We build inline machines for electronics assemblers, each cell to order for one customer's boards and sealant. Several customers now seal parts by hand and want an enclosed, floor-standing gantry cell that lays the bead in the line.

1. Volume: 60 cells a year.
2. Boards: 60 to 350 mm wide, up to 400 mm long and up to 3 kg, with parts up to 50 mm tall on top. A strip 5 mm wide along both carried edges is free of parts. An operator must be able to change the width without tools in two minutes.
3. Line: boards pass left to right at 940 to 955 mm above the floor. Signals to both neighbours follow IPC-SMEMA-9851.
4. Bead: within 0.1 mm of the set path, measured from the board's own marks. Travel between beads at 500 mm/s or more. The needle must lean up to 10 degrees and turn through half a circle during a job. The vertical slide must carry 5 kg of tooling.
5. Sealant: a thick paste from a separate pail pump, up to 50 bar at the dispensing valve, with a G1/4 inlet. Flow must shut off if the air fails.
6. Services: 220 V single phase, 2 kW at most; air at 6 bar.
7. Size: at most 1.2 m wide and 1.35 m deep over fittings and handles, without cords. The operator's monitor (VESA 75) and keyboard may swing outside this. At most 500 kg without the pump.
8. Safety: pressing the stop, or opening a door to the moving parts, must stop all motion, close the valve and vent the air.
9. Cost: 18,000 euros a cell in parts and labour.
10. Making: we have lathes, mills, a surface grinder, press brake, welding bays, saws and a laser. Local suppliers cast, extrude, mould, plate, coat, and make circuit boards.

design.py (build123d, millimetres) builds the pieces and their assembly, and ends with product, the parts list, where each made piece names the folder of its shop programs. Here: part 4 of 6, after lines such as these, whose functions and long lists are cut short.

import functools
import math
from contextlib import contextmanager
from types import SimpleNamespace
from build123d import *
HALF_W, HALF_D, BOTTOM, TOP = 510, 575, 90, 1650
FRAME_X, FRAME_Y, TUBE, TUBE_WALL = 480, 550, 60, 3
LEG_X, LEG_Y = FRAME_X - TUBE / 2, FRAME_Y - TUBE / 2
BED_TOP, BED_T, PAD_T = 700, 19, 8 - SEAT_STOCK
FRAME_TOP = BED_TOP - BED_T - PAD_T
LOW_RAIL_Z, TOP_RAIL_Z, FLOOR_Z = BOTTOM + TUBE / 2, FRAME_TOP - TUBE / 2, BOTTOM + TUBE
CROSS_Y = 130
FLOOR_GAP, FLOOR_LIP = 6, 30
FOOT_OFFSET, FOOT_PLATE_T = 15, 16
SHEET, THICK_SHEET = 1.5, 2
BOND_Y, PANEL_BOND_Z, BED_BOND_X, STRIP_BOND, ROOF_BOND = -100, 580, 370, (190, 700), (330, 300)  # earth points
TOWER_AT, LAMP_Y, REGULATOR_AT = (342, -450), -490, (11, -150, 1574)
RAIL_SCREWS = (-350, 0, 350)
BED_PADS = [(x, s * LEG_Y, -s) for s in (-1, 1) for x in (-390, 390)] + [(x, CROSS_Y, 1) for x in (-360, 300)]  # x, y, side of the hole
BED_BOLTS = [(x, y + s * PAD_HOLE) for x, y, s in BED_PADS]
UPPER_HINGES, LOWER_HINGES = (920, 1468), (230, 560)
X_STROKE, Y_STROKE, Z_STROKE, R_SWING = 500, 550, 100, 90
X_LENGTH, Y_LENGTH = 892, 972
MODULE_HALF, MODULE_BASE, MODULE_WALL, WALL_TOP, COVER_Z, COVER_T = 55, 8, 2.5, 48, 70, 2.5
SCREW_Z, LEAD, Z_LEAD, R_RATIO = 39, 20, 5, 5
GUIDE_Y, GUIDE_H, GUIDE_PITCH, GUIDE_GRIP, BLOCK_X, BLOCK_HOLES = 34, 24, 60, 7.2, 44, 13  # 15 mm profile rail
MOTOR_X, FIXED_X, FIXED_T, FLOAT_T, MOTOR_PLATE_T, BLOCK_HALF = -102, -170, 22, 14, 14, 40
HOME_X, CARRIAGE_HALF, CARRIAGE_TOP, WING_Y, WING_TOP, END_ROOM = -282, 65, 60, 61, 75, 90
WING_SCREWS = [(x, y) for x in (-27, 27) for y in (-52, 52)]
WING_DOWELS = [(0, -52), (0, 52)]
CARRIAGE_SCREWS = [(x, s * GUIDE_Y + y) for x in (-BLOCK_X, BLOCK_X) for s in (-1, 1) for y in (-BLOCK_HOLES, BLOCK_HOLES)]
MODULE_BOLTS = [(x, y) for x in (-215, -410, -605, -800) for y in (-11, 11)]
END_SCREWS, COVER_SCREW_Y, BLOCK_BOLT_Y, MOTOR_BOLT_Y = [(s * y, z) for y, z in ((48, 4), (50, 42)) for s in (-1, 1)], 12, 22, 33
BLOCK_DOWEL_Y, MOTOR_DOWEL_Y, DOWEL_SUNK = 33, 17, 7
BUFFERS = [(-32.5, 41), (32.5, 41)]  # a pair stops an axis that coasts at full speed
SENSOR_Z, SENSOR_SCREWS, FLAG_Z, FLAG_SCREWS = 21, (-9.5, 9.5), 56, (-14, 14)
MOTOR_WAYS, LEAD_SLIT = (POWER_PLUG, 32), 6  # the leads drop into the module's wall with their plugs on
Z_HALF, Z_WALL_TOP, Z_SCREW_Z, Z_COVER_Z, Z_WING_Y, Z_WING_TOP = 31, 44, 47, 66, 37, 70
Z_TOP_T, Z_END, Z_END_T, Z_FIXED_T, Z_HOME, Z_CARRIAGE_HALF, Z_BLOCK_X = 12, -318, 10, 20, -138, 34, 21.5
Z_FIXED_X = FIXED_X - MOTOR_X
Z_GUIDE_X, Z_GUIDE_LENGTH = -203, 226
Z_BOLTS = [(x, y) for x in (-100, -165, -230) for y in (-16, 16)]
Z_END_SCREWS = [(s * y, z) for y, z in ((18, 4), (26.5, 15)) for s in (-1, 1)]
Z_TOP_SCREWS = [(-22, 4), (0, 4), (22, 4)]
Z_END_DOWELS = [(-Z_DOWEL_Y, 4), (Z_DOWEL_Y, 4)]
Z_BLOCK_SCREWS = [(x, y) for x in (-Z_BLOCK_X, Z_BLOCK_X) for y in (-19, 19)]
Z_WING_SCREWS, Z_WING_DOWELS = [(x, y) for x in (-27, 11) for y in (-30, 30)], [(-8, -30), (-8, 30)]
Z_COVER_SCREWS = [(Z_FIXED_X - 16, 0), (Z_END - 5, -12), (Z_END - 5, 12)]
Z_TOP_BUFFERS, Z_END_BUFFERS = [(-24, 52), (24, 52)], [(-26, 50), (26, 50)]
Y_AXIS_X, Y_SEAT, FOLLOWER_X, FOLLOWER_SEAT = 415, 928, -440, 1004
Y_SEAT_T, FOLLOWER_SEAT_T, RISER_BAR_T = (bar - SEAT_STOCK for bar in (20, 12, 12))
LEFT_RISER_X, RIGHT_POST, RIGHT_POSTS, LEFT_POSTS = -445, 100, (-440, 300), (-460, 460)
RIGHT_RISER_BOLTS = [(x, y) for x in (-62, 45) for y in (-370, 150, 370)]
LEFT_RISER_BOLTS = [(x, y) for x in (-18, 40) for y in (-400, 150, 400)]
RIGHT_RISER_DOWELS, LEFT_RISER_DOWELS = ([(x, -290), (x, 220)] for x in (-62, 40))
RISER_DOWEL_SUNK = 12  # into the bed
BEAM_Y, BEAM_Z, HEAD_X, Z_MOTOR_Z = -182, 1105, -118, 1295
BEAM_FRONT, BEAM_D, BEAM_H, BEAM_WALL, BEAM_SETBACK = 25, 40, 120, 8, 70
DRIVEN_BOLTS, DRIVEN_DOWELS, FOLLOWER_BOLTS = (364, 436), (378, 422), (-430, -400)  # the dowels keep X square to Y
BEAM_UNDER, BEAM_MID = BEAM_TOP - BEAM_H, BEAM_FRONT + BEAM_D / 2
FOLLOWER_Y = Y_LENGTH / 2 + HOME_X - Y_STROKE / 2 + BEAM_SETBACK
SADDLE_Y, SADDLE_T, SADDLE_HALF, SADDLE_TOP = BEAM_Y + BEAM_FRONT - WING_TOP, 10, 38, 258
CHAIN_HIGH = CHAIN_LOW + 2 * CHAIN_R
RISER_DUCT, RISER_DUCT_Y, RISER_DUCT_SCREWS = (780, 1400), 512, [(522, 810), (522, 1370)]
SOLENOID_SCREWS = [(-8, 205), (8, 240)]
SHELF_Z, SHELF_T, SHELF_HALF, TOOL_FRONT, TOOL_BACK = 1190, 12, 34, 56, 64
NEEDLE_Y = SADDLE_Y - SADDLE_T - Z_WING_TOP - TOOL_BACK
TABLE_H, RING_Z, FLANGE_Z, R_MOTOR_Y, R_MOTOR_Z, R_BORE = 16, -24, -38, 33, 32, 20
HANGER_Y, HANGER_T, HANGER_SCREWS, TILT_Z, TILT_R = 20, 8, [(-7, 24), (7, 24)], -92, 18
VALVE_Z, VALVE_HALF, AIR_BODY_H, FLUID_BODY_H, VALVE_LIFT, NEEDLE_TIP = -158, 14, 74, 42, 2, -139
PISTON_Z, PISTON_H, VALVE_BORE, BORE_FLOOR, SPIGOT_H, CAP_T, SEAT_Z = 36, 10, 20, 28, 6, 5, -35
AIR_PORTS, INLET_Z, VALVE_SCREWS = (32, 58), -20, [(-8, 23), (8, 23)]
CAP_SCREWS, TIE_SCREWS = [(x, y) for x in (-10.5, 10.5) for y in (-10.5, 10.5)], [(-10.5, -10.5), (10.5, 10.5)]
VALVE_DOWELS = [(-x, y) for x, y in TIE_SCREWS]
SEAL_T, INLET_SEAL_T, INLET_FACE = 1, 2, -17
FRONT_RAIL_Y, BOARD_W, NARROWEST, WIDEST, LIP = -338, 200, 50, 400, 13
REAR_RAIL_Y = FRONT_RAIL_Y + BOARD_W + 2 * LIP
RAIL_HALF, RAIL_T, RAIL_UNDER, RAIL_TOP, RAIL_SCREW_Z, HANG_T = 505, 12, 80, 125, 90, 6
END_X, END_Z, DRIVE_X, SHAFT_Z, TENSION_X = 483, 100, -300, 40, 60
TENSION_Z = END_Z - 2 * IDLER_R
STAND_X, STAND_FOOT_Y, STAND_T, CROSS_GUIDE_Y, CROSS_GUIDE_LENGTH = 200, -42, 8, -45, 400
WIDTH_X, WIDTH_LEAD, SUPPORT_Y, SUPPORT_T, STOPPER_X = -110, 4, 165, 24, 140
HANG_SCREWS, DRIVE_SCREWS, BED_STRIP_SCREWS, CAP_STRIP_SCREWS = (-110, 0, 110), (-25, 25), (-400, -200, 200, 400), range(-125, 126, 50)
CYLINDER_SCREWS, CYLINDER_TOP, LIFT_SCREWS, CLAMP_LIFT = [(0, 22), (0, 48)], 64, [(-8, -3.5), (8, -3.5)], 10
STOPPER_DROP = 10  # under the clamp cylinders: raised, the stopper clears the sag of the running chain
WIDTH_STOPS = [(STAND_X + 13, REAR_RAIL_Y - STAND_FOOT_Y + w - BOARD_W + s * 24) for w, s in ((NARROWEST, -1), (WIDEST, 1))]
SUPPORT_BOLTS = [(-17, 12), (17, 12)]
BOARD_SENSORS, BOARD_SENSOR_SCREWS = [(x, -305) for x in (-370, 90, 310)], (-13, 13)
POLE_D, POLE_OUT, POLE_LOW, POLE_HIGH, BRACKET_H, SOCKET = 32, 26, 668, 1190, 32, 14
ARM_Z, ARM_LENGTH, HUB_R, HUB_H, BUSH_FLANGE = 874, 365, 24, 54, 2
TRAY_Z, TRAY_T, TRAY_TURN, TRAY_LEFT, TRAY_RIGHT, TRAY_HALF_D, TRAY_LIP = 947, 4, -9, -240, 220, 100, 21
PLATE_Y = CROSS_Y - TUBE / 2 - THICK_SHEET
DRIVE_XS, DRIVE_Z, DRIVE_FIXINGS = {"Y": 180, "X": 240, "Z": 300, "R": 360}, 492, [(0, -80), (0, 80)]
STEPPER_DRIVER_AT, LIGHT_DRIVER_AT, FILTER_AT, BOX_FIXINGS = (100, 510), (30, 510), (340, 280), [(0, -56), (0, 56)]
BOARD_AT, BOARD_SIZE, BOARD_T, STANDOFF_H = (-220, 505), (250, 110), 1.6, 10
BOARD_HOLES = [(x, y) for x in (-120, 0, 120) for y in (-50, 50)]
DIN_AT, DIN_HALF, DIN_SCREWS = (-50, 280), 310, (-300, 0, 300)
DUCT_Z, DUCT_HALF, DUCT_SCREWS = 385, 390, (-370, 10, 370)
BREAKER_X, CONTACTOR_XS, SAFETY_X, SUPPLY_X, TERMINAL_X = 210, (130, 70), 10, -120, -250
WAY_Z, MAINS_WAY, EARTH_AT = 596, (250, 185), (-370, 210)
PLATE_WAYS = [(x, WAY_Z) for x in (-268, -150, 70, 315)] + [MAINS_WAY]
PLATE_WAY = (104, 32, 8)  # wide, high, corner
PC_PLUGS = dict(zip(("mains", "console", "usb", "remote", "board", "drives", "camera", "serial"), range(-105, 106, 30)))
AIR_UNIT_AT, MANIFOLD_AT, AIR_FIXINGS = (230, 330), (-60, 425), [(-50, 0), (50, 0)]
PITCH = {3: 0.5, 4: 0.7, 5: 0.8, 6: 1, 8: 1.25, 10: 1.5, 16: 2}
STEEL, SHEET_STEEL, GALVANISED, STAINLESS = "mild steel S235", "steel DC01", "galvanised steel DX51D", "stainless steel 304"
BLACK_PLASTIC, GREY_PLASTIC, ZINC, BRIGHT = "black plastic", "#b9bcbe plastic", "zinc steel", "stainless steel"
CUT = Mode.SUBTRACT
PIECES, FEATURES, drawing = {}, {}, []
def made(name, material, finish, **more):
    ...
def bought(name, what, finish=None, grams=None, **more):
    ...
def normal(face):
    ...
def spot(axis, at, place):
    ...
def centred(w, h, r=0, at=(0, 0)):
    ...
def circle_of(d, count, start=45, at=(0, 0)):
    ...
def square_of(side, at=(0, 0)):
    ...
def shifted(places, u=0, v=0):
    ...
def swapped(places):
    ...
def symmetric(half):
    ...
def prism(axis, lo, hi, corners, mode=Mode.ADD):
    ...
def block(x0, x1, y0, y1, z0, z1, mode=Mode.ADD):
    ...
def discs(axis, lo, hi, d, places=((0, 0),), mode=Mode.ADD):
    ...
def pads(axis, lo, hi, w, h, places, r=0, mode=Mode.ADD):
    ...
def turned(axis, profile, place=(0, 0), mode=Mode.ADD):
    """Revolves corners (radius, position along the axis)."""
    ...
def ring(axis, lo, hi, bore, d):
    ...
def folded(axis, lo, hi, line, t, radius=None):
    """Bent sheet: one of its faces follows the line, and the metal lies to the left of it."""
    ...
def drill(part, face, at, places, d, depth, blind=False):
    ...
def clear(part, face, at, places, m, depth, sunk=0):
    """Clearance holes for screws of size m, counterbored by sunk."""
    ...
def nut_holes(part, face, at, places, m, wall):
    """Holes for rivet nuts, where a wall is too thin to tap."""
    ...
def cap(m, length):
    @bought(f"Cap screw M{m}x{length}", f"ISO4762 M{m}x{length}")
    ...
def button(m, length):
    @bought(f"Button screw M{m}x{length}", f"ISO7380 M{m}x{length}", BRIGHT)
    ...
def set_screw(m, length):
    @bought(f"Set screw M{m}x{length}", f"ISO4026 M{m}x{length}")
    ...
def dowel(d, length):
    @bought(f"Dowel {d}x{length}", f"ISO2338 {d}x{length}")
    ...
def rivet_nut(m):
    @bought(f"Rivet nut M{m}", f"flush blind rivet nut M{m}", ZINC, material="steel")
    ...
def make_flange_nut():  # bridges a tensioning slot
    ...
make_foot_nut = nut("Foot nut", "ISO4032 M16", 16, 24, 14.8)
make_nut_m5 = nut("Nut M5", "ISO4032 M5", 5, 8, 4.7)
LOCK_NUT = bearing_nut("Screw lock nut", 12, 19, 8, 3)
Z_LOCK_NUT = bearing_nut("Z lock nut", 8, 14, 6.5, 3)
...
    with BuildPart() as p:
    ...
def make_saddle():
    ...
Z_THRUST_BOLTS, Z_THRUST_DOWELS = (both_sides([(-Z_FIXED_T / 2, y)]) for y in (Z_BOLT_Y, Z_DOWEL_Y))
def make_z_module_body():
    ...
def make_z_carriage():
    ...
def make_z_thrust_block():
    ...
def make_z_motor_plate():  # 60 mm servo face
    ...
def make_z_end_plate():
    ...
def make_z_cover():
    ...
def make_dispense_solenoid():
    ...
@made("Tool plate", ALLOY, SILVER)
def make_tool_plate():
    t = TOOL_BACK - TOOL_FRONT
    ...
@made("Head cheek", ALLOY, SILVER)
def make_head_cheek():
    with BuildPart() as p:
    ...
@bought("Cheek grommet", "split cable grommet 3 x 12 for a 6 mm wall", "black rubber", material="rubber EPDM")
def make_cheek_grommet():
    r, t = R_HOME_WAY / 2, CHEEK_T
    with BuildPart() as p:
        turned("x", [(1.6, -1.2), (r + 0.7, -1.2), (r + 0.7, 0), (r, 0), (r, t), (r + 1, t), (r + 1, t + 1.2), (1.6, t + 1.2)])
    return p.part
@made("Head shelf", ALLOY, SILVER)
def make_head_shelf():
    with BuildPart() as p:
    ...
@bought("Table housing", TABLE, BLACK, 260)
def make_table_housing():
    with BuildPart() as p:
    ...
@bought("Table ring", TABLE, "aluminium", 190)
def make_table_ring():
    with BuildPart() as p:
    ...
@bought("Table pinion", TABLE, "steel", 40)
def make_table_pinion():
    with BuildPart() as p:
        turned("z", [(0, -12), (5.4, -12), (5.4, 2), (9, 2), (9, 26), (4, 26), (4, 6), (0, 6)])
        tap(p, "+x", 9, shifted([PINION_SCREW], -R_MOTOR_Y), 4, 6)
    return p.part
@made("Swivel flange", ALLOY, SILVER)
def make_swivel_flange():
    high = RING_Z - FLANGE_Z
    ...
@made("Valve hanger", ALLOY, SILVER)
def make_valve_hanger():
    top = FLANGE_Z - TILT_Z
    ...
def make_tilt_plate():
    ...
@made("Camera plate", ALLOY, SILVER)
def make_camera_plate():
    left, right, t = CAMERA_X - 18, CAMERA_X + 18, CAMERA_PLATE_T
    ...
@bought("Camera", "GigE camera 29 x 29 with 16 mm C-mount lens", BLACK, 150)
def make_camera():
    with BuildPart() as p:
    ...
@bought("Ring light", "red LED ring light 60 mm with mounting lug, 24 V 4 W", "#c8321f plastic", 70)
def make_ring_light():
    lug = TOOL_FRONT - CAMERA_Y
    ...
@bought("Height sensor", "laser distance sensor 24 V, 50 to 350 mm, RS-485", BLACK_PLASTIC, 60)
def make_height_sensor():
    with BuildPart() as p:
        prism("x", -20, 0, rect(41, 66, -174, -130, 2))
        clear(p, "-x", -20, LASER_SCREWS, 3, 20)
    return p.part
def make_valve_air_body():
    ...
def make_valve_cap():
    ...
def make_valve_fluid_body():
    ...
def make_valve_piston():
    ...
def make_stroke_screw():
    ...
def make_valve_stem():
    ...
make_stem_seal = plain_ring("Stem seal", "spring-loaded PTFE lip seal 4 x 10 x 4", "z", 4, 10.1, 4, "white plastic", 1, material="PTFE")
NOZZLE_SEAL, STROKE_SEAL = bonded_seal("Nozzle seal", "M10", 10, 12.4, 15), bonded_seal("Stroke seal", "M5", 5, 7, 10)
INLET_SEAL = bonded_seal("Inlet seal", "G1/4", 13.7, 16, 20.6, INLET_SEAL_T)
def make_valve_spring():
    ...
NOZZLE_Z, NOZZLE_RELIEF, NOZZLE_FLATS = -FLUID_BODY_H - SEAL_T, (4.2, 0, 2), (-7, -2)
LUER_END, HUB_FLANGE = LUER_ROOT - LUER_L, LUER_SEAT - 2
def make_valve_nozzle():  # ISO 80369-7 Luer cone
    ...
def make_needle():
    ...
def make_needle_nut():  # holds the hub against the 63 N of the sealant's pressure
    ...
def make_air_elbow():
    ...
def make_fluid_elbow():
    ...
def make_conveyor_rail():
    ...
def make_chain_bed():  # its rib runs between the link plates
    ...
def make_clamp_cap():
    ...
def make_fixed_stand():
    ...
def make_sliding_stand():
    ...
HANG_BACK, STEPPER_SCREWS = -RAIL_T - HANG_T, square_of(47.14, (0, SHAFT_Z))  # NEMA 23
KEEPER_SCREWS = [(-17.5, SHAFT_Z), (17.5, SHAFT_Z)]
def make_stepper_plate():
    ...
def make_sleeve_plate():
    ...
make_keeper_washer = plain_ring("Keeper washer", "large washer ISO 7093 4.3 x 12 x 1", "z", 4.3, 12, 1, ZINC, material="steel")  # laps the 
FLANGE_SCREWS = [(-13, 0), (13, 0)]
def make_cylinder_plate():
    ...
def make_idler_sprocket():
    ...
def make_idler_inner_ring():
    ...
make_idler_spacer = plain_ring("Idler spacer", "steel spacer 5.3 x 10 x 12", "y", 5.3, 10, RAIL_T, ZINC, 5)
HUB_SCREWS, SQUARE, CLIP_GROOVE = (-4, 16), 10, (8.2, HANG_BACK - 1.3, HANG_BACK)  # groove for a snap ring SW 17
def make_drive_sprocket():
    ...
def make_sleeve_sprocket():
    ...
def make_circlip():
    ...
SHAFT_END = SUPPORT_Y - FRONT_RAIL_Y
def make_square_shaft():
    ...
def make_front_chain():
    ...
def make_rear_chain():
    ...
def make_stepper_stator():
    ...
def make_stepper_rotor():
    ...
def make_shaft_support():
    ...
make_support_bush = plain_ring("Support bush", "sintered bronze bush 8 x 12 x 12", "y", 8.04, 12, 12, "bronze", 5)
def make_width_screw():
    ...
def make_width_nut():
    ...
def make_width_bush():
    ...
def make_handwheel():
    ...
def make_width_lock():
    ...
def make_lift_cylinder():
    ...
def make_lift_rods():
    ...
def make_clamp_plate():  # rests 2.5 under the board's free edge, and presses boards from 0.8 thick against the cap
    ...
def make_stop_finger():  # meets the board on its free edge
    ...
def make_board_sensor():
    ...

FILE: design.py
# ================================================================ electrics and air: the plate's face is y = 0
@made("Electrical plate", GALVANISED, ZINC)
def make_electrical_plate():
    t, low = THICK_SHEET, FLOOR_Z + THICK_SHEET
    fixings = [q for x in DRIVE_XS.values() for q in shifted(DRIVE_FIXINGS, x, DRIVE_Z)]
    fixings += [q for at in (STEPPER_DRIVER_AT, LIGHT_DRIVER_AT, FILTER_AT) for q in shifted(BOX_FIXINGS, *at)]
    fixings += [(DIN_AT[0] + x, DIN_AT[1]) for x in DIN_SCREWS] + [(x, DUCT_Z) for x in DUCT_SCREWS]
    with BuildPart() as p:
        folded("x", -400, 400, [(0, FRAME_TOP - 10), (0, low), (50, low)], t)
        pads("y", 0, t, *PLATE_WAY[:2], PLATE_WAYS, PLATE_WAY[2], CUT)
        discs("y", 0, t, 4.2, shifted(BOARD_HOLES, *BOARD_AT), CUT)
        discs("y", 0, t, 5, [EARTH_AT], CUT)
        clear(p, "-y", 0, [(x, TOP_RAIL_Z) for x in RAIL_SCREWS], 5, t)
        clear(p, "-z", low, [(x, CROSS_Y - PLATE_Y) for x in RAIL_SCREWS], 5, t)
        nut_holes(p, "-y", 0, fixings, 4, t)
        nut_holes(p, "+y", t, [q for at in (AIR_UNIT_AT, MANIFOLD_AT) for q in shifted(AIR_FIXINGS, *at)], 4, t)
    return p.part


@bought("Edge grommet", "oval edge grommet 104 x 32 for 2 mm sheet", "black rubber", material="rubber EPDM")
def make_edge_grommet():
    w, h, r = PLATE_WAY
    with BuildPart() as p:
        for lo, hi, grow, mode in ((-1, 0, 0.8, Mode.ADD), (0, THICK_SHEET, 0, Mode.ADD), (THICK_SHEET, THICK_SHEET + 1, 1.5, Mode.ADD), (-1, THICK_SHEET + 1, -1.5, CUT)):
            prism("y", lo, hi, centred(w + 2 * grow, h + 2 * grow, r + grow), mode)
    return p.part


def wall_box(w, h, depth, fixings):
    """An enclosure with a fixing tab at each end, cooling slots and a row of plugs on its front."""
    with BuildPart() as p:
        block(-w / 2, w / 2, -depth, 0, -h / 2, h / 2)
        block(-w / 2, w / 2, -3, 0, fixings[0][1] - 6, fixings[1][1] + 6)
        pads("y", -depth - 10, -depth, 16, h / 5 - 4, [(0, k * h / 5) for k in range(-2, 3)])
        pads("x", w / 2 - 2, w / 2, 5, h - 20, [(-y, 0) for y in range(12, int(depth / 2), 10)], mode=CUT)
        clear(p, "-y", -3, fixings, 4, 3)
    return p.part


@bought("Servo drive", "EtherCAT servo drive 220 V, 2.8 A, 10 A peak, with safe torque off and brake output", "#2b2d30 plastic", 800)
def make_servo_drive():
    return wall_box(40, 145, 140, DRIVE_FIXINGS)


@bought("Stepper driver", "stepper driver 24 V 4.2 A", BLACK_PLASTIC, 250)
def make_stepper_driver():
    return wall_box(34, 100, 76, BOX_FIXINGS)


@bought("Light controller", "LED light controller 24 V, two channels of 1 A", BLACK_PLASTIC, 220)
def make_light_controller():
    return wall_box(44, 100, 76, BOX_FIXINGS)


@bought("Mains filter", "mains filter 250 V 16 A", ZINC, 450)
def make_mains_filter():
    return wall_box(56, 100, 46, BOX_FIXINGS)


@bought("DIN rail", "top-hat rail EN 60715 35 x 7.5", ZINC, 200, material="steel")
def make_din_rail():
    with BuildPart() as p:
        prism("x", -DIN_HALF, DIN_HALF, swapped(symmetric([(13.5, 0), (13.5, -6.5), (17.5, -6.5), (17.5, -7.5), (12.5, -7.5), (12.5, -1)])))
        clear(p, "-y", -1, [(x, 0) for x in DIN_SCREWS], 4, 1)
    return p.part


def din_device(w, h, depth, poles):
    """A case that snaps over the top-hat rail, with a row of terminals on each shoulder."""
    half = [(17.55, -7.5), (17.55, -6.45), (16.9, -6.45), (17.55, -4), (h / 2, -4), (h / 2, 16 - depth), (22.5, 16 - depth), (22.5, -depth)]
    with BuildPart() as p:
        prism("x", -w / 2, w / 2, swapped(symmetric(half)))
        pads("y", 16 - depth, 19 - depth, 4, 4, [((k + 0.5) * w / poles - w / 2, s * (h / 2 - 5)) for k in range(poles) for s in (-1, 1)], mode=CUT)
    return p.part

@bought("Breaker", "two-pole circuit breaker 230 V C16", "white plastic", 220, material="PA6 V0")
def make_breaker():
    return din_device(36, 82, 76, 2)


@bought("Contactor", "three-pole contactor 230 V 18 A, coil 24 V, mirror contact", GREY_PLASTIC, 480, material="PA6 V0")
def make_contactor():
    return din_device(45, 82, 96, 4)


@bought("Safety relay", "two-channel safety relay 24 V with monitored reset, two prompt contacts and two delayed by 0.3 s", "#e7c21b plastic", 200, material="PA6 V0")
def make_safety_relay():
    return din_device(22.5, 100, 116, 3)


@bought("Power supply", "power supply 230 V to 24 V 10 A, 240 W", "aluminium", 1000, material="PA6 V0")
def make_power_supply():
    return din_device(63, 124, 116, 4)


@bought("Terminal row", "row of 20 terminal blocks 4 mm2 with earth terminals and two fuse terminals 24 V 2 A", GREY_PLASTIC, 220, material="PA6 V0")
def make_terminal_row():
    return din_device(124, 66, 52, 20)


@bought("Wiring duct", "slotted wiring duct 40 x 60 with lid", "#8e9194 plastic", 380, material="PVC")
def make_wiring_duct():
    with BuildPart() as p:
        block(-DUCT_HALF, DUCT_HALF, -60, 0, -20, 20)
        block(-DUCT_HALF, DUCT_HALF, -58, -2, -18, 18, CUT)
        pads("z", -20, 20, 12, 48, [(x, -32) for x in range(10 - DUCT_HALF + 10, DUCT_HALF - 10, 20)], mode=CUT)
        discs("y", -60, -58, 12, [(x, 0) for x in DUCT_SCREWS], CUT)
        clear(p, "-y", -2, [(x, 0) for x in DUCT_SCREWS], 4, 2)
    return p.part


@bought("Riser duct", "slotted wiring duct 40 x 80 with lid", "#5a5e62 plastic", material="PVC")
def make_riser_duct():
    (lo, hi), screws = RISER_DUCT, shifted(RISER_DUCT_SCREWS, -RISER_DUCT_Y)
    with BuildPart() as p:
        block(-80, 0, -20, 20, lo, hi)
        block(-78, -2, -18, 18, lo, hi, CUT)
        pads("y", -20, 20, 64, 8, [(-42, z) for z in range(lo + 20, hi, 20)], mode=CUT)
        block(-74, -8, -20, 0, CHAIN_HIGH - 15, CHAIN_HIGH + 15, CUT)  # fingers broken out for the harness
        block(-12, 0, 4, 20, UPPER_HINGES[0] - 76, UPPER_HINGES[0] + 32, CUT)
        discs("x", -80, -78, 12, screws, CUT)
        clear(p, "-x", -2, screws, 4, 2)
    return p.part


@bought("Board standoff", f"STANDOFF M3x{STANDOFF_H}")
def make_board_standoff():
    with BuildPart() as p:
        ring("z", 0, STANDOFF_H, 3, 4.2)
    return p.part


@bought("Earth stud", "STUD M5x12")
def make_earth_stud():
    with BuildPart() as p:
        discs("z", 0, 12, 5)
    return p.part


@made("IO board", "FR4", "#1d6b3a plastic")
def make_io_board():
    with BuildPart() as p:
        prism("z", 0, BOARD_T, centred(*BOARD_SIZE))
        drill(p, "+z", BOARD_T, BOARD_HOLES, 3.2, BOARD_T)
    return p.part


@bought("Industrial PC", "fanless industrial PC 230 V 90 W with four-axis motion card, RS-485 port and remote power input", "#303236 paint", 4200)
def make_industrial_pc():
    with BuildPart() as p:
        block(-130, 130, -105, 105, 0, 110)
        block(-150, 150, -90, 90, 0, 3)
        pads("z", 98, 110, 7, 210, [(14 * k, 0) for k in range(-8, 9)], mode=CUT)
        pads("y", 105, 113, 22, 14, [(x, 50) for x in PC_PLUGS.values()])
        clear(p, "+z", 3, PC_SCREWS, 4, 3)
    return p.part


@bought("Air unit", "air filter and regulator 0.6 MPa with 24 V dump valve and pressure switch", GREY_PLASTIC, 750)
def make_air_unit():
    with BuildPart() as p:
        block(-58, 58, 0, 3, -12, 12)
        block(-42, 42, 3, 56, -20, 20)
        turned("z", [(0, -105), (18, -105, 10), (18, -20), (0, -20)], (20, 32))
        turned("z", [(0, 20), (15, 20), (14, 62, 3), (0, 62)], (20, 32))
        block(-38, -8, 16, 48, 20, 56)
        clear(p, "+y", 3, AIR_FIXINGS, 4, 3)
    return p.part


@bought("Valve manifold", "manifold of three 5/2 solenoid valves 24 V 1 W", "aluminium", 420)
def make_valve_manifold():
    with BuildPart() as p:
        block(-58, 58, 0, 3, -12, 12)
        block(-40, 40, 3, 26, -28, 28)
        pads("y", 26, 52, 18, 84, [(x, -8) for x in (-22, 0, 22)], 2)
        clear(p, "+y", 3, AIR_FIXINGS, 4, 3)
    return p.part


# ================================================================ building it up, in the order of assembly
MAKERS, PLACES, BODIES = {}, {}, {"frame": []}
JOINS, JOINTS, STOPS, COUPLES, DRIVES, ORDER = [], [], [], [], [], []
benches, open_holes, riveting = [ORDER], [], []
WORLD, HALF_TURN, UPSIDE_DOWN, ALONG_X, ALONG_Y = Location(), Rot(0, 0, 180), Rot(0, 180, 0), Rot(0, 90, 0), Rot(-90, 0, 0)


def point(frame, *place):
    return [round(v, 3) for v in (frame * Pos(*place)).position]


def heading(frame, way):
    way = normal(way) if isinstance(way, str) else Vector(way).normalized()
    return [round(v, 6) + 0 for v in (frame * Pos(way)).position - frame.position]


def facing(face, at, place):
    """A place on a face, with z pointing out of it."""
    return Plane(spot(face[1], at, place), z_dir=normal(face)).location

def copy_of(maker, body, place):
    MAKERS[maker.title] = maker
    PLACES.setdefault(maker.title, []).append(place)
    name = f"{maker.title}-{len(PLACES[maker.title])}"
    BODIES.setdefault(body, []).append(name)
    maker()
    open_holes.extend((m, body, place * at, name) for m, at in FEATURES[maker.title].nuts)
    return name


def step(names, frame, way, travel=60, then=()):
    """then lists further moves (way, travel) that lead out of the cabinet."""
    route = {"path": [[v * far for v in heading(frame, w)] for w, far in ((way, travel), *then)]} if then else {"from": heading(frame, way), "travel": travel}
    benches[-1].append({"put": list(names), **(route if benches[-1] else {})})
    return names


def put(maker, body, place, way="+z", travel=60, then=(), **joins):
    """Brings one copy in from this side of its own frame; weld=, press=, clamp=, crimp=, snap= or rests= name what it is joined to."""
    (name,) = step([copy_of(maker, body, place)], place, way, travel, then)
    for kind, others in joins.items():
        JOINS.extend([name, other, kind] for other in ([others] if isinstance(others, str) else others))
    return name


def unit(makers, bodies, place, way, travel=60):
    """The parts of one bought unit go in together."""
    return step([copy_of(m, b, place) for m, b in zip(makers, bodies)], place, way, travel)


def fasten(maker, body, frame, face, at, places, travel=70, then=()):
    return step([copy_of(maker, body, frame * facing(face, at, p)) for p in places], frame, face, travel, then)


def pins(maker, body, frame, face, at, places, into):
    JOINS.extend([name, into, "press"] for name in fasten(maker, body, frame, face, at, places, 30))


def weld_earth_point(key, to):
    """A stud on a patch that is masked for coating, with the nut for its lugs."""
    face, at, place = BONDS[key]
    JOINS.append([*fasten(make_bonding_stud, "frame", WORLD, face, at, [place], 15), to, "weld"])
    fasten(make_nut_m5, "frame", facing(face, at, place), "+z", 1, [(0, 0)], 15)


def set_rivet_nuts():
    """Marks the place in the order where the holes made so far get their nuts."""
    riveting.append((benches[-1], len(benches[-1]), open_holes[:]))
    open_holes.clear()


def enter_rivet_nuts():
    """A piece that serves in several places has spare holes: only those that take a screw get a nut."""
    heads = [place.position for name in PLACES if " screw M" in name for place in PLACES[name]]
    for bench, index, holes in reversed(riveting):
        sides = {}
        for m, body, at, wall in holes:
            out = Vector(heading(at, "+z"))
            near = [head - at.position for head in heads if (head - at.position).length < 15]
            if any(offset.cross(out).length < 0.1 for offset in near):
                name = copy_of(rivet_nut(m), body, at)
                JOINS.append([name, wall, "crimp"])  # upset behind the wall
                sides.setdefault((wall, tuple(out)), []).append(name)
        bench[index:index] = [{"put": names, "from": list(way), "travel": 16} for (_, way), names in sides.items()]


@contextmanager
def aside(name, frame, way, travel):
    """A group that is built on the bench and then brought in as one."""
    benches.append([])
    yield
    steps = benches.pop()
    benches[-1].append({"group": name, "steps": steps})
    step([f"@{name}"], frame, way, travel)


def joint(name, kind, on, moves, frame, way, span=None, **more):
    JOINTS.append({"name": name, "type": kind, "on": on, "moves": moves, "at": point(frame, 0, 0, 0), "axis": heading(frame, way), **({"range": span} if span else {}), **more})


def drive(name, by, rated, peak, speed, brake=False):
    DRIVES.append({"joint": name, "by": list(by), "rated": rated, "peak": peak, "speed": speed, "brake": brake})


ENDS = (WORLD, HALF_TURN)  # the rear of the cabinet repeats its front
Y_MODULE = Pos(Y_AXIS_X, Y_LENGTH / 2, Y_SEAT) * Rot(0, 0, 90)
X_MODULE = Pos(X_LENGTH / 2, BEAM_Y + BEAM_FRONT, BEAM_Z) * Rot(90, 0, 0)
Z_MODULE = Plane((HEAD_X, SADDLE_Y - SADDLE_T, Z_MOTOR_Z), x_dir=(0, 0, 1), z_dir=(0, -1, 0)).location
SADDLE, HEAD = Pos(HEAD_X, SADDLE_Y, BEAM_Z), Pos(HEAD_X, NEEDLE_Y, SHELF_Z)
VALVE, PLATE = HEAD * Pos(0, 0, VALVE_Z), Pos(0, PLATE_Y, 0)
BOARD = PLATE * Pos(BOARD_AT[0], THICK_SHEET - STANDOFF_H, BOARD_AT[1]) * Rot(90, 0, 0)
FRONT_RAIL, REAR_RAIL = Pos(0, FRONT_RAIL_Y, BED_TOP), Pos(0, REAR_RAIL_Y, BED_TOP) * HALF_TURN
POLE_FACE = Pos(HALF_W, -HALF_D) * ON_CHAMFER
ARM = Pos(point(POLE_FACE, POLE_OUT, 0, ARM_Z))
TRAY = ARM * Pos(ARM_LENGTH, 0, TRAY_Z - ARM_Z) * Rot(0, 0, TRAY_TURN)
KEYBOARD, MOUSE = TRAY * Pos(-85, 0, TRAY_T), TRAY * Pos(140, 0, TRAY_T) * Rot(0, 0, 20)
FEED = Pos(REGULATOR_AT) * Pos(REGULATOR_HALF - 14, 0, 0)
FEED_END = FEED * Pos(FEED_START, 0, -FEED_R) * Rot(0, FEED_ANGLE, 0) * Pos(FEED_RUN, 0, FEED_R)
AIR_ELBOWS = [VALVE * Pos(0, -VALVE_HALF, z) * Rot(0, turn, 0) for z, turn in zip(AIR_PORTS, (-35, 0))]
FLUID_ELBOW = VALVE * Pos(0, INLET_FACE - INLET_SEAL_T, INLET_Z) * Rot(0, 15, 0)
R_MOTOR = HEAD * Plane((0, R_MOTOR_Y, R_MOTOR_Z), x_dir=(0, 0, 1), z_dir=(0, 1, 0)).location
Z_MOTOR = Z_MODULE * Pos(0, 0, Z_SCREW_Z) * Rot(180, 0, 0)


def on_wall(place, hand=1):
    """A fitting's place on a side panel."""
    return Pos(hand * HALF_W, *place) * Rot(0, 0, 90 * hand)


def build_base():
    sides = []
    for end, other in (ENDS, ENDS[::-1]):
        with aside(f"side frame {len(sides) + 1}", end, "+x", 100):
            near = put(make_right_leg, "frame", end * Pos(LEG_X, -LEG_Y, BOTTOM))
            rails = [put(make_side_rail, "frame", end * Pos(LEG_X, 0, z), "+y", weld=near) for z in (LOW_RAIL_Z, TOP_RAIL_Z)]
            far = put(make_left_leg, "frame", other * Pos(-LEG_X, -LEG_Y, BOTTOM), "-y", weld=rails)
            for post, y, turn in ((near, -LEG_Y, -90), (far, LEG_Y, 0)):
                put(make_foot_plate, "frame", end * Pos(LEG_X, y, BOTTOM) * Rot(0, 0, turn), "-z", weld=post)
        sides.append((near, far, rails))
        if len(sides) == 1:
            spans = [[put(m, "frame", e * Pos(0, -LEG_Y, z), "-y", 100, weld=post) for m, z in ((make_bottom_rail, LOW_RAIL_Z), (make_top_rail, TOP_RAIL_Z))] for e, post in zip(ENDS, (near, far))]
            crossing = [put(make_cross_rail, "frame", Pos(0, CROSS_Y, z) * Rot(turn, 0, 0), "-x", weld=rail) for z, turn, rail in zip((LOW_RAIL_Z, TOP_RAIL_Z), (-90, 0), rails)]
    JOINS.extend([span, post, "weld"] for pair, post in zip(spans, (far, near)) for span in pair)
    JOINS.extend([a, b, "weld"] for a, b in zip(crossing, rails))
    for end, pair in zip(ENDS, spans):
        put(make_mullion, "frame", end * Pos(0, 10 - FRAME_Y, FLOOR_Z), "-y", weld=pair)
    bearers = {-LEG_Y: spans[0][1], LEG_Y: spans[1][1], CROSS_Y: crossing[1]}
    for x, y, s in BED_PADS:
        put(make_bed_pad, "frame", Pos(x, y, FRAME_TOP) * ENDS[s < 0], weld=bearers[y])
    for hand, (_, _, side_rails) in zip((1, -1), sides):
        weld_earth_point(("base", hand), side_rails[1])
    set_rivet_nuts()
    for end in ENDS:  # kick plates go on from outside, their screws and the feet from below, before the frame is stood up
        put(make_kick_plate, "frame", end * Pos(0, -HALF_D, BOTTOM), "-y", 80)
        fasten(button(5, 12), "frame", end, "-z", BOTTOM - SHEET, [(x, -LEG_Y) for x in RAIL_SCREWS])
    for x, y in [(s * (LEG_X + FOOT_OFFSET), t * (LEG_Y + FOOT_OFFSET)) for s in (-1, 1) for t in (-1, 1)]:
        with aside(f"foot at {x:.0f}, {y:.0f}", WORLD, "-z", 170):
            put(make_levelling_foot, "frame", Pos(x, y, 0))
            put(make_foot_nut, "frame", Pos(x, y, BOTTOM - FOOT_PLATE_T - 14.8), travel=180)


def build_electrics():
    floor = Pos(0, 0, FLOOR_Z + THICK_SHEET)
    put(make_cabinet_floor, "frame", Pos(0, 0, FLOOR_Z), "+z", FLOOR_LIP + 5, [("+x", 1000)])
    set_rivet_nuts()
    fasten(button(5, 12), "frame", floor, "+z", 0, FLOOR_SCREWS)
    with aside("electrical plate", WORLD, "-y", 100):
        plate = put(make_electrical_plate, "frame", PLATE)
        set_rivet_nuts()
        for x, z in PLATE_WAYS:
            put(make_edge_grommet, "frame", PLATE * Pos(x, 0, z), "+y", snap=plate)
        for maker, places in ((make_board_standoff, shifted(BOARD_HOLES, *BOARD_AT)), (make_earth_stud, [EARTH_AT])):
            pressed = step([copy_of(maker, "frame", PLATE * facing("-y", THICK_SHEET, q)) for q in places], PLATE, "+y", 20)
            JOINS.extend([name, plate, "press"] for name in pressed)
    benches[-1][-1] = {"put": ["@electrical plate"], "path": [[0, -250, 0], [0, 0, 600]]}
    fasten(button(5, 12), "frame", PLATE, "-y", 0, [(x, TOP_RAIL_Z) for x in RAIL_SCREWS])
    fasten(button(5, 16), "frame", floor, "+z", THICK_SHEET, [(x, CROSS_Y) for x in RAIL_SCREWS])
    fasten(make_nut_m5, "frame", PLATE, "-y", 0, [EARTH_AT])
    boxes = [(make_servo_drive, (x, DRIVE_Z), DRIVE_FIXINGS) for x in DRIVE_XS.values()]
    boxes += [(make_stepper_driver, STEPPER_DRIVER_AT, BOX_FIXINGS), (make_light_controller, LIGHT_DRIVER_AT, BOX_FIXINGS), (make_mains_filter, FILTER_AT, BOX_FIXINGS)]
    step([copy_of(maker, "frame", PLATE * Pos(x, 0, z)) for maker, (x, z), _ in boxes], PLATE, "-y")
    fasten(button(4, 12), "frame", PLATE, "-y", -3, [q for _, at, fixings in boxes for q in shifted(fixings, *at)])
    for maker, (x, z) in ((make_air_unit, AIR_UNIT_AT), (make_valve_manifold, MANIFOLD_AT)):
        put(maker, "frame", PLATE * Pos(x, THICK_SHEET, z), "+y")
        fasten(button(4, 12), "frame", PLATE, "+y", THICK_SHEET + 3, shifted(AIR_FIXINGS, x, z))
    put(make_wiring_duct, "frame", PLATE * Pos(0, 0, DUCT_Z), "-y")
    fasten(button(4, 12), "frame", PLATE, "-y", -2, [(x, DUCT_Z) for x in DUCT_SCREWS])
    rail = put(make_din_rail, "frame", PLATE * Pos(DIN_AT[0], 0, DIN_AT[1]), "-y")
    fasten(button(4, 12), "frame", PLATE, "-y", -1, [(DIN_AT[0] + x, DIN_AT[1]) for x in DIN_SCREWS])
    for maker, x in ((make_breaker, BREAKER_X), *((make_contactor, x) for x in CONTACTOR_XS), (make_safety_relay, SAFETY_X), (make_power_supply, SUPPLY_X), (make_terminal_row, TERMINAL_X)):
        put(maker, "frame", PLATE * Pos(x, 0, DIN_AT[1]), "-y", snap=rail)
    put(make_io_board, "frame", BOARD)
    fasten(button(3, 6), "frame", BOARD, "+z", BOARD_T, BOARD_HOLES)
    put(make_industrial_pc, "frame", floor * Pos(*PC_AT), travel=600)
    fasten(button(4, 12), "frame", floor, "+z", 3, shifted(PC_SCREWS, *PC_AT))
    put(make_bed, "frame", Pos(0, 0, BED_TOP))
    fasten(cap(6, 25), "frame", WORLD, "+z", BED_TOP, BED_BOLTS)
    fasten(button(5, 12), "frame", WORLD, "-z", BED_TOP - BED_T, [(BED_BOND_X, BOND_Y)], 150, [("+x", 250)])


def lay_guide(maker, length, frame, fixed, moving, blocks, block_maker=make_guide_block):
    """A profile rail is screwed down, and its blocks are run on from the end."""
    put(maker, fixed, frame)
    fasten(cap(4, 14), fixed, frame, "+z", GUIDE_GRIP, [(x, 0) for x in guide_holes(length)])
    for x in sorted(blocks, reverse=True):
        put(block_maker, moving, frame * Pos(x, 0, 0), "-x", length / 2 + x + 21, [("+z", 80)])


def fit_lifter(name, maker, body, frame):
    parts = unit((make_lift_cylinder, make_lift_rods), (body, name), frame, "+y", 30)
    fasten(cap(4, 16), body, frame, "+y", -1.5, CYLINDER_SCREWS, 30)
    put(maker, name, frame)
    fasten(button(3, 6), name, frame, "+z", CYLINDER_TOP + SHEET, LIFT_SCREWS)
    joint(name, "slide", body, name, frame * Pos(0, -3.5, CYLINDER_TOP), "+z", [0, CLAMP_LIFT])
    STOPS.extend({"joint": name, "at": at, "between": parts} for at in (0, CLAMP_LIFT))
    drive(name, parts, 75, 94, 100)


def build_rail(label, body, rail, hand):
    """One side of the conveyor with its chain, built on the bench. hand is -1 where the rail is turned round."""
    put(make_conveyor_rail, body, rail)
    put(make_chain_bed, body, rail, "+y")
    fasten(button(4, 20), body, rail, "+y", LIP, [(x, END_Z + 3) for x in BED_STRIP_SCREWS])
    station = rail * Pos(hand * DRIVE_X, 0, 0)
    shaft = station * Pos(0, 0, SHAFT_Z) * UPSIDE_DOWN
    plate = put(make_stepper_plate if hand > 0 else make_sleeve_plate, body, station, "-y")
    fasten(cap(5, 16), body, station, "-y", HANG_BACK, [(x, RAIL_SCREW_Z) for x in DRIVE_SCREWS])
    if hand > 0:
        motor = unit((make_stepper_stator, make_stepper_rotor), (body, "conveyor shaft"), shaft * Pos(0, HANG_BACK, 0), "-y")
        fasten(cap(4, 12), body, station, "-y", HANG_BACK - 6, STEPPER_SCREWS)
        wheel, turning = put(make_drive_sprocket, "conveyor shaft", shaft, "+y"), "conveyor"
        joint(turning, "hinge", body, "conveyor shaft", shaft, "+y")
        drive(turning, motor, 1, 1.2, 670)
    else:
        inner, outer = unit(SLEEVE_BEARING, ("sleeve", body), shaft * Pos(0, HANG_BACK, 0) * ALONG_Y, "-z")
        JOINS.append([outer, plate, "press"])
        fasten(make_keeper_washer, body, station, "-y", HANG_BACK, KEEPER_SCREWS)
        fasten(button(4, 6), body, station, "-y", HANG_BACK - 1, KEEPER_SCREWS)
        wheel, turning = put(make_sleeve_sprocket, "sleeve", shaft, "+y", press=inner), "sleeve"
        put(make_circlip, "sleeve", shaft * Pos(0, HANG_BACK, 0), "-y", snap=wheel)
        joint(turning, "hinge", body, "sleeve", shaft, "-y")
    idlers = []
    for k, (x, z) in enumerate([(-END_X, END_Z), (END_X, END_Z)] + [(hand * DRIVE_X + s * TENSION_X, TENSION_Z) for s in (-1, 1)], 1):
        name, at = f"{label} idler {k}", rail * Pos(x, 0, z)
        if z == TENSION_Z:
            put(make_idler_spacer, body, at * Pos(0, -RAIL_T, 0), "+y")
        idlers.append((name, unit((make_idler_inner_ring, make_idler_sprocket), (body, name), at, "+y")[1], z == TENSION_Z))
        fasten(button(5, 40 if z == TENSION_Z else 25), body, at, "+y", LIP, [(0, 0)])
        if z == TENSION_Z:
            fasten(make_flange_nut, body, at, "-y", HANG_BACK, [(0, 0)])
        joint(name, "hinge", body, name, at, (0, hand, 0))
    chain = copy_of(make_front_chain if hand > 0 else make_rear_chain, body, Pos(rail.position))
    benches[-1].append({"put": [chain], "in_place": "threaded"})  # led round its sprockets and closed by a connecting link
    COUPLES.extend({"follows": name, "drive": turning, "between": [idler, wheel], "belt": chain, "crossed": outside} for name, idler, outside in idlers)
    with aside(f"{label} lifters", rail, "-z", 130):
        put(make_cylinder_plate, body, rail if hand > 0 else rail * Pos(0, HANG_BACK - RAIL_T, 0) * HALF_TURN)
        fit_lifter(f"{label} clamp", make_clamp_plate, body, rail)
        if hand > 0:
            fit_lifter("stopper", make_stop_finger, body, rail * Pos(STOPPER_X, 0, -STOPPER_DROP))
    fasten(cap(5, 16), body, rail, "-y", HANG_BACK, [(x, RAIL_SCREW_Z) for x in HANG_SCREWS])
    put(make_clamp_cap, body, rail * Pos(0, 0, RAIL_TOP))
    fasten(button(4, 8), body, rail, "+z", RAIL_TOP + THICK_SHEET, [(x, -RAIL_T / 2) for x in CAP_STRIP_SCREWS])
    for x in (-STAND_X, STAND_X):
        put(make_fixed_stand if hand > 0 else make_sliding_stand, body, rail * Pos(x, 0, 0), "-y")
        fasten(cap(5, 16), body, rail, "-y", -RAIL_T - STAND_T, [(x + u, RAIL_SCREW_Z) for u in (-BLOCK_HOLES, BLOCK_HOLES)])
    return wheel


def build_conveyor():
    feet = [q for x in (-STAND_X, STAND_X) for q in shifted(STAND_BOLTS, x)]
    shaft, screw = (FRONT_RAIL * Pos(x, 0, SHAFT_Z) for x in (DRIVE_X, WIDTH_X))
    joint("width", "slide", "frame", "rear rail", Pos(REAR_RAIL.position), "+y", [NARROWEST - BOARD_W, WIDEST - BOARD_W], after={"width lock": 360})
    for x in (-STAND_X, STAND_X):
        lay_guide(make_cross_guide, CROSS_GUIDE_LENGTH, Pos(x, CROSS_GUIDE_Y, BED_TOP) * Rot(0, 0, 90), "frame", "rear rail", [REAR_RAIL_Y - STAND_FOOT_Y - CROSS_GUIDE_Y])
    step([copy_of(make_board_sensor, "frame", Pos(x, y, BED_TOP)) for x, y in BOARD_SENSORS], WORLD, "+z")
    fasten(button(4, 8), "frame", WORLD, "+z", BED_TOP + 3, [(x + u, y) for x, y in BOARD_SENSORS for u in BOARD_SENSOR_SCREWS])
    with aside("front rail", WORLD, "+z", 150):
        build_rail("front", "frame", FRONT_RAIL, 1)
        square = put(make_square_shaft, "conveyor shaft", shaft * UPSIDE_DOWN, "+y")
        fasten(set_screw(4, 6), "conveyor shaft", shaft, "-z", -9.5, [(0, y) for y in HUB_SCREWS], 15)
    fasten(cap(4, 14), "frame", FRONT_RAIL, "+z", STAND_T, feet)
    with aside("rear rail", WORLD, "+y", 340):
        sleeve = build_rail("rear", "rear rail", REAR_RAIL, -1)
    fasten(cap(4, 14), "rear rail", REAR_RAIL, "+z", GUIDE_H + STAND_T, feet)
    COUPLES.append({"follows": "sleeve", "drive": "conveyor", "ratio": 1, "between": [sleeve, square]})  # no gear: a square bore that slides on its shaft
    put(make_width_bush, "frame", screw * Pos(0, HANG_BACK, 0), "-y")
    fasten(cap(4, 10), "frame", screw, "-y", HANG_BACK - 4, FLANGE_SCREWS)
    at_nut = REAR_RAIL * Pos(-WIDTH_X, HANG_BACK, SHAFT_Z)
    spindle, lead_nut = step([copy_of(make_width_screw, "width screw", screw), copy_of(make_width_nut, "rear rail", at_nut)], WORLD, "+y", 300)
    fasten(cap(4, 10), "rear rail", at_nut, "-y", -4, FLANGE_SCREWS)
    for x in (DRIVE_X, WIDTH_X):
        with aside(f"shaft support at {x}", WORLD, "+y", 70):
            support = put(make_shaft_support, "frame", Pos(x, SUPPORT_Y, BED_TOP))
            put(make_support_bush, "frame", Pos(x, SUPPORT_Y, BED_TOP + SHAFT_Z), "-y", press=support)
        fasten(cap(5, 60), "frame", WORLD, "+z", BED_TOP + SHAFT_Z + 12, shifted(SUPPORT_BOLTS, x, SUPPORT_Y))
    wheel = screw * Pos(0, SHAFT_END + SUPPORT_T + 2, 0)
    put(make_handwheel, "width screw", wheel, "+y")
    fasten(set_screw(4, 6), "width screw", wheel, "+z", 9.5, [(0, 8)])
    at_lock = screw * Pos(0, SHAFT_END + 18, 3.99)
    lock = put(make_width_lock, "width lock", at_lock)
    joint("width lock", "screw", "frame", "width lock", at_lock, "+z", [0, 11 * 360], pitch=PITCH[5], comes_out=True)
    joint("width screw", "hinge", "frame", "width screw", screw, "+y", holds_by=[lock, spindle])
    COUPLES.append({"follows": "width screw", "drive": "width", "ratio": -360 / WIDTH_LEAD, "between": [spindle, lead_nut], "unit": True})
    for (x, y), at in zip(WIDTH_STOPS, (NARROWEST - BOARD_W, WIDEST - BOARD_W)):
        STOPS.append({"joint": "width", "at": at, "between": [put(dowel(8, 30), "frame", Pos(x, y, BED_TOP - 16), press="Bed-1"), "Guide block-2"]})


def build_risers():
    right, left = Pos(Y_AXIS_X, 0, BED_TOP), Pos(LEFT_RISER_X, 0, BED_TOP)
    with aside("right riser", WORLD, "+x", 200):
        foot = put(make_right_riser_foot, "frame", right)
        posts = [put(make_right_riser_post, "frame", right * Pos(0, y, RISER_BAR_T), weld=foot) for y in RIGHT_POSTS]
        put(make_module_seat, "frame", Pos(Y_AXIS_X, 0, Y_SEAT), weld=posts)
    pins(dowel(8, 30), "frame", right, "+z", -RISER_DOWEL_SUNK, RIGHT_RISER_DOWELS, foot)
    fasten(cap(8, 25), "frame", right, "+z", RISER_BAR_T, RIGHT_RISER_BOLTS, 40)
    with aside("left riser", WORLD, "-x", 200):
        foot = put(make_left_riser_foot, "frame", left)
        posts = [put(make_left_riser_post, "frame", left * Pos(0, y, RISER_BAR_T), weld=foot) for y in LEFT_POSTS]
        beam = put(make_left_riser_beam, "frame", Pos(LEFT_RISER_X, 0, FOLLOWER_SEAT - FOLLOWER_SEAT_T - TUBE / 2), weld=posts)
        put(make_follower_seat, "frame", Pos(FOLLOWER_X, 0, FOLLOWER_SEAT), weld=beam)
    pins(dowel(8, 30), "frame", left, "+z", -RISER_DOWEL_SUNK, LEFT_RISER_DOWELS, foot)
    fasten(cap(8, 25), "frame", left, "+z", RISER_BAR_T, LEFT_RISER_BOLTS, 40)


def fit_thrust_end(axis, fixed, line, screw, pair, width, retainer_maker, pitch, length, spacer, lock_nut, coupler):
    """Bearings, retainer, spacer, lock nut and coupling on a screw's driven end; line lies on the bearings' outer face."""
    turning = f"{axis} screw"
    inner, _ = unit(pair, (turning, fixed), line * Pos(-width, 0, 0) * ALONG_X, "+z")
    JOINS.append([inner, screw, "press"])
    put(retainer_maker, fixed, line, "+x", 45)
    fasten(cap(4, length), fixed, line, "+x", RETAINER_T, square_of(pitch))
    put(spacer, turning, line, "+x", 45)
    nut_maker, grub, grub_top, middle = lock_nut
    put(nut_maker, turning, line * Pos(SPACER_H, 0, 0), "+x", 40)
    fasten(grub, turning, line, "+z", grub_top, [(SPACER_H + middle, 0)])  # it bears on the thread through a brass pad
    name = put(coupler, turning, line * Pos(COUPLING_AT, 0, 0), "+x", 30, clamp=screw)
    fasten(cap(3, 10), turning, line * Pos(COUPLING_AT, 0, 0), "+z", 3, HUB_CLAMPS)
    return name


def fit_servo(axis, fixed, motor, place, coupler, screw_and_nut, lead):
    turning = f"{axis} screw"
    parts = unit(motor, (fixed, turning, fixed, fixed), place, "+x", 140)[:2]
    JOINS.append([coupler, parts[1], "clamp"])
    fasten(cap(5, 16), fixed, place, "+x", 7, circle_of(70, 4), 120)
    joint(turning, "hinge", fixed, turning, place, "+x")
    COUPLES.append({"follows": turning, "drive": axis, "ratio": -360 / lead, "between": list(screw_and_nut), "unit": True})
    return parts


def fit_sensors(frame, fixed, moving, wall, places, carriage, wing):
    step([copy_of(make_fork_sensor, fixed, frame * Pos(x, wall, SENSOR_Z)) for x in places], frame, "+y", 30)
    fasten(button(3, 6), fixed, frame, "+y", wall + 3.5, [(x + u, SENSOR_Z) for x in places for u in SENSOR_SCREWS], 30)
    put(make_sensor_flag, moving, carriage * Pos(0, wing, FLAG_Z), travel=45)
    fasten(button(3, 6), moving, carriage, "+y", wing + SHEET, [(x, FLAG_Z) for x in FLAG_SCREWS], 30)


def build_module(axis, frame, fixed, moving, length, stroke, at, body, cover, guide, screw_maker):
    """A covered ball screw module whose carriage stands at x = at."""
    carriage, line, far = frame * Pos(at, 0, 0), frame * Pos(FIXED_X, 0, SCREW_Z), float_x(stroke)
    joint(axis, "slide", fixed, moving, carriage * Pos(0, 0, SCREW_Z), "+x", [HOME_X - stroke - at, HOME_X - at])
    wall = put(body, fixed, frame)
    for x in MOTOR_WAYS:
        put(make_module_grommet, fixed, frame * Pos(MOTOR_X + x, MODULE_HALF, SCREW_Z), "+y", snap=wall)
    fasten(cap(6, 16), fixed, frame, "+z", MODULE_BASE, MODULE_BOLTS)
    middle = HOME_X - stroke / 2
    for s in (-1, 1):
        lay_guide(guide, guide_length(stroke), frame * Pos(middle, s * GUIDE_Y, MODULE_BASE) * HALF_TURN, fixed, moving, [middle - at - BLOCK_X, middle - at + BLOCK_X])
    pins(dowel(4, 12), fixed, frame, "+z", MODULE_BASE - DOWEL_SUNK, block_holes(stroke, BLOCK_DOWEL_Y, MOTOR_DOWEL_Y), wall)
    with aside(f"{axis} carriage", frame, "+z", 80):
        slide = put(make_carriage, moving, carriage)
        at_nut = carriage * Pos(-CARRIAGE_HALF, 0, SCREW_Z)
        pair = step([copy_of(screw_maker, f"{axis} screw", line), copy_of(make_ball_nut, moving, at_nut)], frame, "-x", 720)
        fasten(button(5, 20), moving, at_nut, "-x", -10, NUT_SCREWS)  # low heads leave the buffers their travel
        for maker, x, thick, side, face in ((make_thrust_block, FIXED_X, FIXED_T, "+x", "-x"), (make_floating_block, far, FLOAT_T, "-x", "+x")):
            with aside(f"{axis} {maker.title.lower()}", frame, side, 80):
                put(maker, fixed, frame * Pos(x, 0, 0))
                fasten(make_buffer, fixed, frame, face, x - thick * (face == "-x"), BUFFERS)
        inner, _ = unit(FLOAT_BEARING, (f"{axis} screw", fixed), frame * Pos(far - 13, 0, SCREW_Z) * ALONG_X, "-z", 30)
        JOINS.append([inner, pair[0], "press"])
        coupler = fit_thrust_end(axis, fixed, line, pair[0], THRUST_PAIR, 16, make_bearing_retainer, 26, 12, make_bearing_spacer, LOCK_NUT, make_coupling)
    fasten(cap(5, 60), fixed, frame, "+z", COVER_Z - 9, block_holes(stroke, BLOCK_BOLT_Y, MOTOR_BOLT_Y)[:4], 80)
    fasten(cap(4, 25), moving, carriage, "+z", CARRIAGE_TOP - 8, CARRIAGE_SCREWS)
    put(make_motor_plate, fixed, frame * Pos(MOTOR_X, 0, 0), travel=80)
    fasten(cap(5, 60), fixed, frame, "+z", COVER_Z - 9, [(MOTOR_X - MOTOR_PLATE_T / 2, s * MOTOR_BOLT_Y) for s in (-1, 1)], 80)
    drive(axis, fit_servo(axis, fixed, AXIS_SERVO, frame * Pos(MOTOR_X, 0, SCREW_Z), coupler, pair, LEAD), 355, 1070, 600)
    fit_sensors(frame, fixed, moving, MODULE_HALF, sensor_places(HOME_X, stroke), carriage, WING_Y)
    put(cover, fixed, frame)
    fasten(button(4, 10), fixed, frame, "+z", COVER_Z + COVER_T, cover_screws(stroke))
    for end in (frame, frame * Pos(-length, 0, 0) * HALF_TURN):
        put(make_module_end_plate, fixed, end, "+x")
        fasten(button(4, 8), fixed, end, "+x", THICK_SHEET, END_SCREWS)
    pins(dowel(5, 16), moving, carriage, "+z", WING_TOP - 8, WING_DOWELS, slide)


def build_beam():
    lay_guide(make_y_guide, guide_length(Y_STROKE), Pos(FOLLOWER_X, FOLLOWER_Y, FOLLOWER_SEAT) * Rot(0, 0, 90), "frame", "beam", [BEAM_Y + y - FOLLOWER_Y for y in FOLLOWER_BLOCKS])
    left, right = Pos(FOLLOWER_X, BEAM_Y, FOLLOWER_SEAT + GUIDE_H), Pos(Y_AXIS_X, BEAM_Y, Y_SEAT + WING_TOP)
    put(make_follower_foot, "beam", left)
    fasten(cap(4, 12), "beam", left, "+z", 7, FOLLOWER_SCREWS)
    foot = put(make_driven_foot, "beam", right)
    fasten(cap(6, 20), "beam", right, "+z", FOOT_T - 6, FOOT_SCREWS)
    beam = Pos(0, BEAM_Y + BEAM_MID, BEAM_UNDER)
    pins(dowel(8, 30), "beam", beam, "+z", -16, [(x, 0) for x in DRIVEN_DOWELS], foot)
    put(make_back_beam, "beam", beam)
    fasten(cap(8, 25), "beam", beam, "+z", BEAM_WALL, [(x, 0) for x in DRIVEN_BOLTS], 150)
    fasten(cap(6, 20), "beam", beam, "+z", BEAM_WALL, [(x, 0) for x in FOLLOWER_BOLTS], 150)

def build_z_unit():
    frame, carriage, line = Z_MODULE, Z_MODULE * Pos(Z_HOME, 0, 0), Z_MODULE * Pos(Z_FIXED_X, 0, Z_SCREW_Z)
    joint("Z", "slide", "saddle", "head", carriage * Pos(0, 0, Z_SCREW_Z), "+x", [-Z_STROKE, 0])
    put(make_saddle, "saddle", SADDLE, "-y")
    fasten(cap(6, 16), "saddle", SADDLE, "-y", 6.2 - SADDLE_T, WING_SCREWS)
    put(make_dispense_solenoid, "saddle", SADDLE, "+y")
    fasten(cap(3, 25), "saddle", SADDLE, "+y", 18, SOLENOID_SCREWS)
    wall = put(make_z_module_body, "saddle", frame)
    fasten(cap(4, 16), "saddle", frame, "+z", MODULE_BASE, Z_BOLTS)
    lay_guide(make_z_guide, Z_GUIDE_LENGTH, frame * Pos(Z_GUIDE_X, 0, MODULE_BASE), "saddle", "head", [Z_HOME - Z_GUIDE_X + s * Z_BLOCK_X for s in (-1, 1)], make_flanged_guide_block)
    pins(dowel(4, 12), "saddle", frame, "+z", MODULE_BASE - DOWEL_SUNK, shifted(Z_THRUST_DOWELS, Z_FIXED_X), wall)
    pins(dowel(4, 12), "saddle", frame, "+x", -Z_TOP_T - DOWEL_SUNK, Z_END_DOWELS, wall)
    pins(dowel(4, 12), "saddle", frame, "-x", Z_END + DOWEL_SUNK, Z_END_DOWELS, wall)
    with aside("Z carriage", frame, "+z", 80):
        slide = put(make_z_carriage, "head", carriage)
        at_nut = carriage * Pos(-Z_CARRIAGE_HALF, 0, Z_SCREW_Z)
        pair = step([copy_of(make_z_ball_screw, "Z screw", line), copy_of(make_z_ball_nut, "head", at_nut)], frame, "-x", 170)
        fasten(cap(4, 16), "head", at_nut, "-x", -8, Z_NUT_SCREWS)
        with aside("Z thrust block", frame, "+x", 90):
            put(make_z_thrust_block, "saddle", frame * Pos(Z_FIXED_X, 0, 0))
            fasten(make_z_top_buffer, "saddle", frame, "-x", Z_FIXED_X - Z_FIXED_T, Z_TOP_BUFFERS)
        inner, _ = unit(Z_FLOAT_BEARING, ("Z screw", "saddle"), frame * Pos(Z_END - 6, 0, Z_SCREW_Z) * ALONG_X, "-z", 30)
        JOINS.append([inner, pair[0], "press"])
        coupler = fit_thrust_end("Z", "saddle", line, pair[0], Z_THRUST_PAIR, 14, make_z_bearing_retainer, 22, 10, make_z_bearing_spacer, Z_LOCK_NUT, make_z_coupling)
    fasten(cap(5, 60), "saddle", frame, "+z", Z_COVER_Z - 5.2, shifted(Z_THRUST_BOLTS, Z_FIXED_X), 80)
    fasten(cap(5, 30), "head", carriage, "+z", Z_COVER_Z - 10, Z_BLOCK_SCREWS)
    with aside("Z end plate", frame, "-x", 40):
        put(make_z_end_plate, "saddle", frame * Pos(Z_END, 0, 0))
        fasten(make_z_end_buffer, "saddle", frame, "+x", Z_END, Z_END_BUFFERS)
    fasten(cap(4, 20), "saddle", frame, "-x", Z_END - Z_END_T, Z_END_SCREWS, 40)
    put(make_z_motor_plate, "saddle", frame, "+x", 100)
    fasten(cap(4, 20), "saddle", frame, "+x", 0, Z_TOP_SCREWS, 110)
    drive("Z", fit_servo("Z", "saddle", Z_SERVO, Z_MOTOR, coupler, pair, Z_LEAD), 720, 2140, 250, brake=True)
    fit_sensors(frame, "saddle", "head", Z_HALF, sensor_places(Z_HOME, Z_STROKE), carriage, Z_WING_Y)
    put(make_z_cover, "saddle", frame * Pos(0, 0, Z_COVER_Z))
    fasten(button(3, 6), "saddle", frame, "+z", Z_COVER_Z + SHEET, Z_COVER_SCREWS)
    pins(dowel(4, 12), "head", carriage, "+z", Z_WING_TOP - 6, Z_WING_DOWELS, slide)


def build_valve():
    air = put(make_valve_air_body, "swivel", VALVE)
    put(make_stem_seal, "swivel", VALVE * Pos(0, 0, BORE_FLOOR - 4), press=air)
    with aside("valve piston", VALVE, "+z", 120):
        piston = put(make_valve_piston, "stem", VALVE * Pos(0, 0, PISTON_Z))
        put(make_piston_ring, "stem", VALVE * Pos(0, 0, PISTON_Z + PISTON_H / 2), travel=15)
        stem = put(make_valve_stem, "stem", VALVE, "-z", 20)
    put(make_valve_spring, "swivel", VALVE * Pos(0, 0, PISTON_Z + PISTON_H))
    put(make_cap_ring, "swivel", VALVE * Pos(0, 0, AIR_BODY_H - 0.6))
    put(make_valve_cap, "swivel", VALVE * Pos(0, 0, AIR_BODY_H))
    fasten(cap(3, 10), "swivel", VALVE, "+z", AIR_BODY_H + CAP_T, CAP_SCREWS)
    unit(STROKE_SEAL, ("swivel", "swivel"), VALVE * Pos(0, 0, AIR_BODY_H + CAP_T), "+z")
    with aside("stroke screw", VALVE, "+z", 50):
        stroke_screw = put(make_stroke_screw, "swivel", VALVE * Pos(0, 0, PISTON_Z + PISTON_H + VALVE_LIFT))
        put(make_nut_m5, "swivel", VALVE * Pos(0, 0, AIR_BODY_H + CAP_T + SEAL_T), "-z")
    pins(dowel(3, 10), "swivel", VALVE, "-z", 6, VALVE_DOWELS, air)
    with aside("fluid body", VALVE, "-z", 50):
        fluid = put(make_valve_fluid_body, "swivel", VALVE)
        put(make_stem_seal, "swivel", VALVE * Pos(0, 0, -4), press=fluid)
    fasten(cap(3, 50), "swivel", VALVE, "-z", -FLUID_BODY_H, TIE_SCREWS)
    unit(NOZZLE_SEAL, ("swivel", "swivel"), VALVE * Pos(0, 0, NOZZLE_Z), "-z")
    nozzle = put(make_valve_nozzle, "swivel", VALVE * Pos(0, 0, NOZZLE_Z), "-z")
    put(make_needle, "swivel", VALVE * Pos(0, 0, NOZZLE_Z + LUER_END), "-z", press=nozzle)  # it wedges on the cone
    put(make_needle_nut, "swivel", VALVE * Pos(0, 0, NOZZLE_Z + LUER_END + HUB_FLANGE), "-z")
    for place in AIR_ELBOWS:
        put(make_air_elbow, "swivel", place, "-y")
    unit(INLET_SEAL, ("swivel", "swivel"), FLUID_ELBOW * ALONG_Y, "-z")
    put(make_fluid_elbow, "swivel", FLUID_ELBOW, "-y")
    put(make_tilt_plate, "swivel", HEAD * Pos(0, 0, TILT_Z), "+y")
    fasten(cap(3, 12), "swivel", VALVE, "+y", HANGER_Y, VALVE_SCREWS)
    joint("valve", "slide", "swivel", "stem", VALVE, "+z", [0, VALVE_LIFT])
    STOPS.extend([{"joint": "valve", "at": 0, "between": [stem, nozzle]}, {"joint": "valve", "at": VALVE_LIFT, "between": [piston, stroke_screw]}])
    drive("valve", (air, piston), 150, 180, 100)
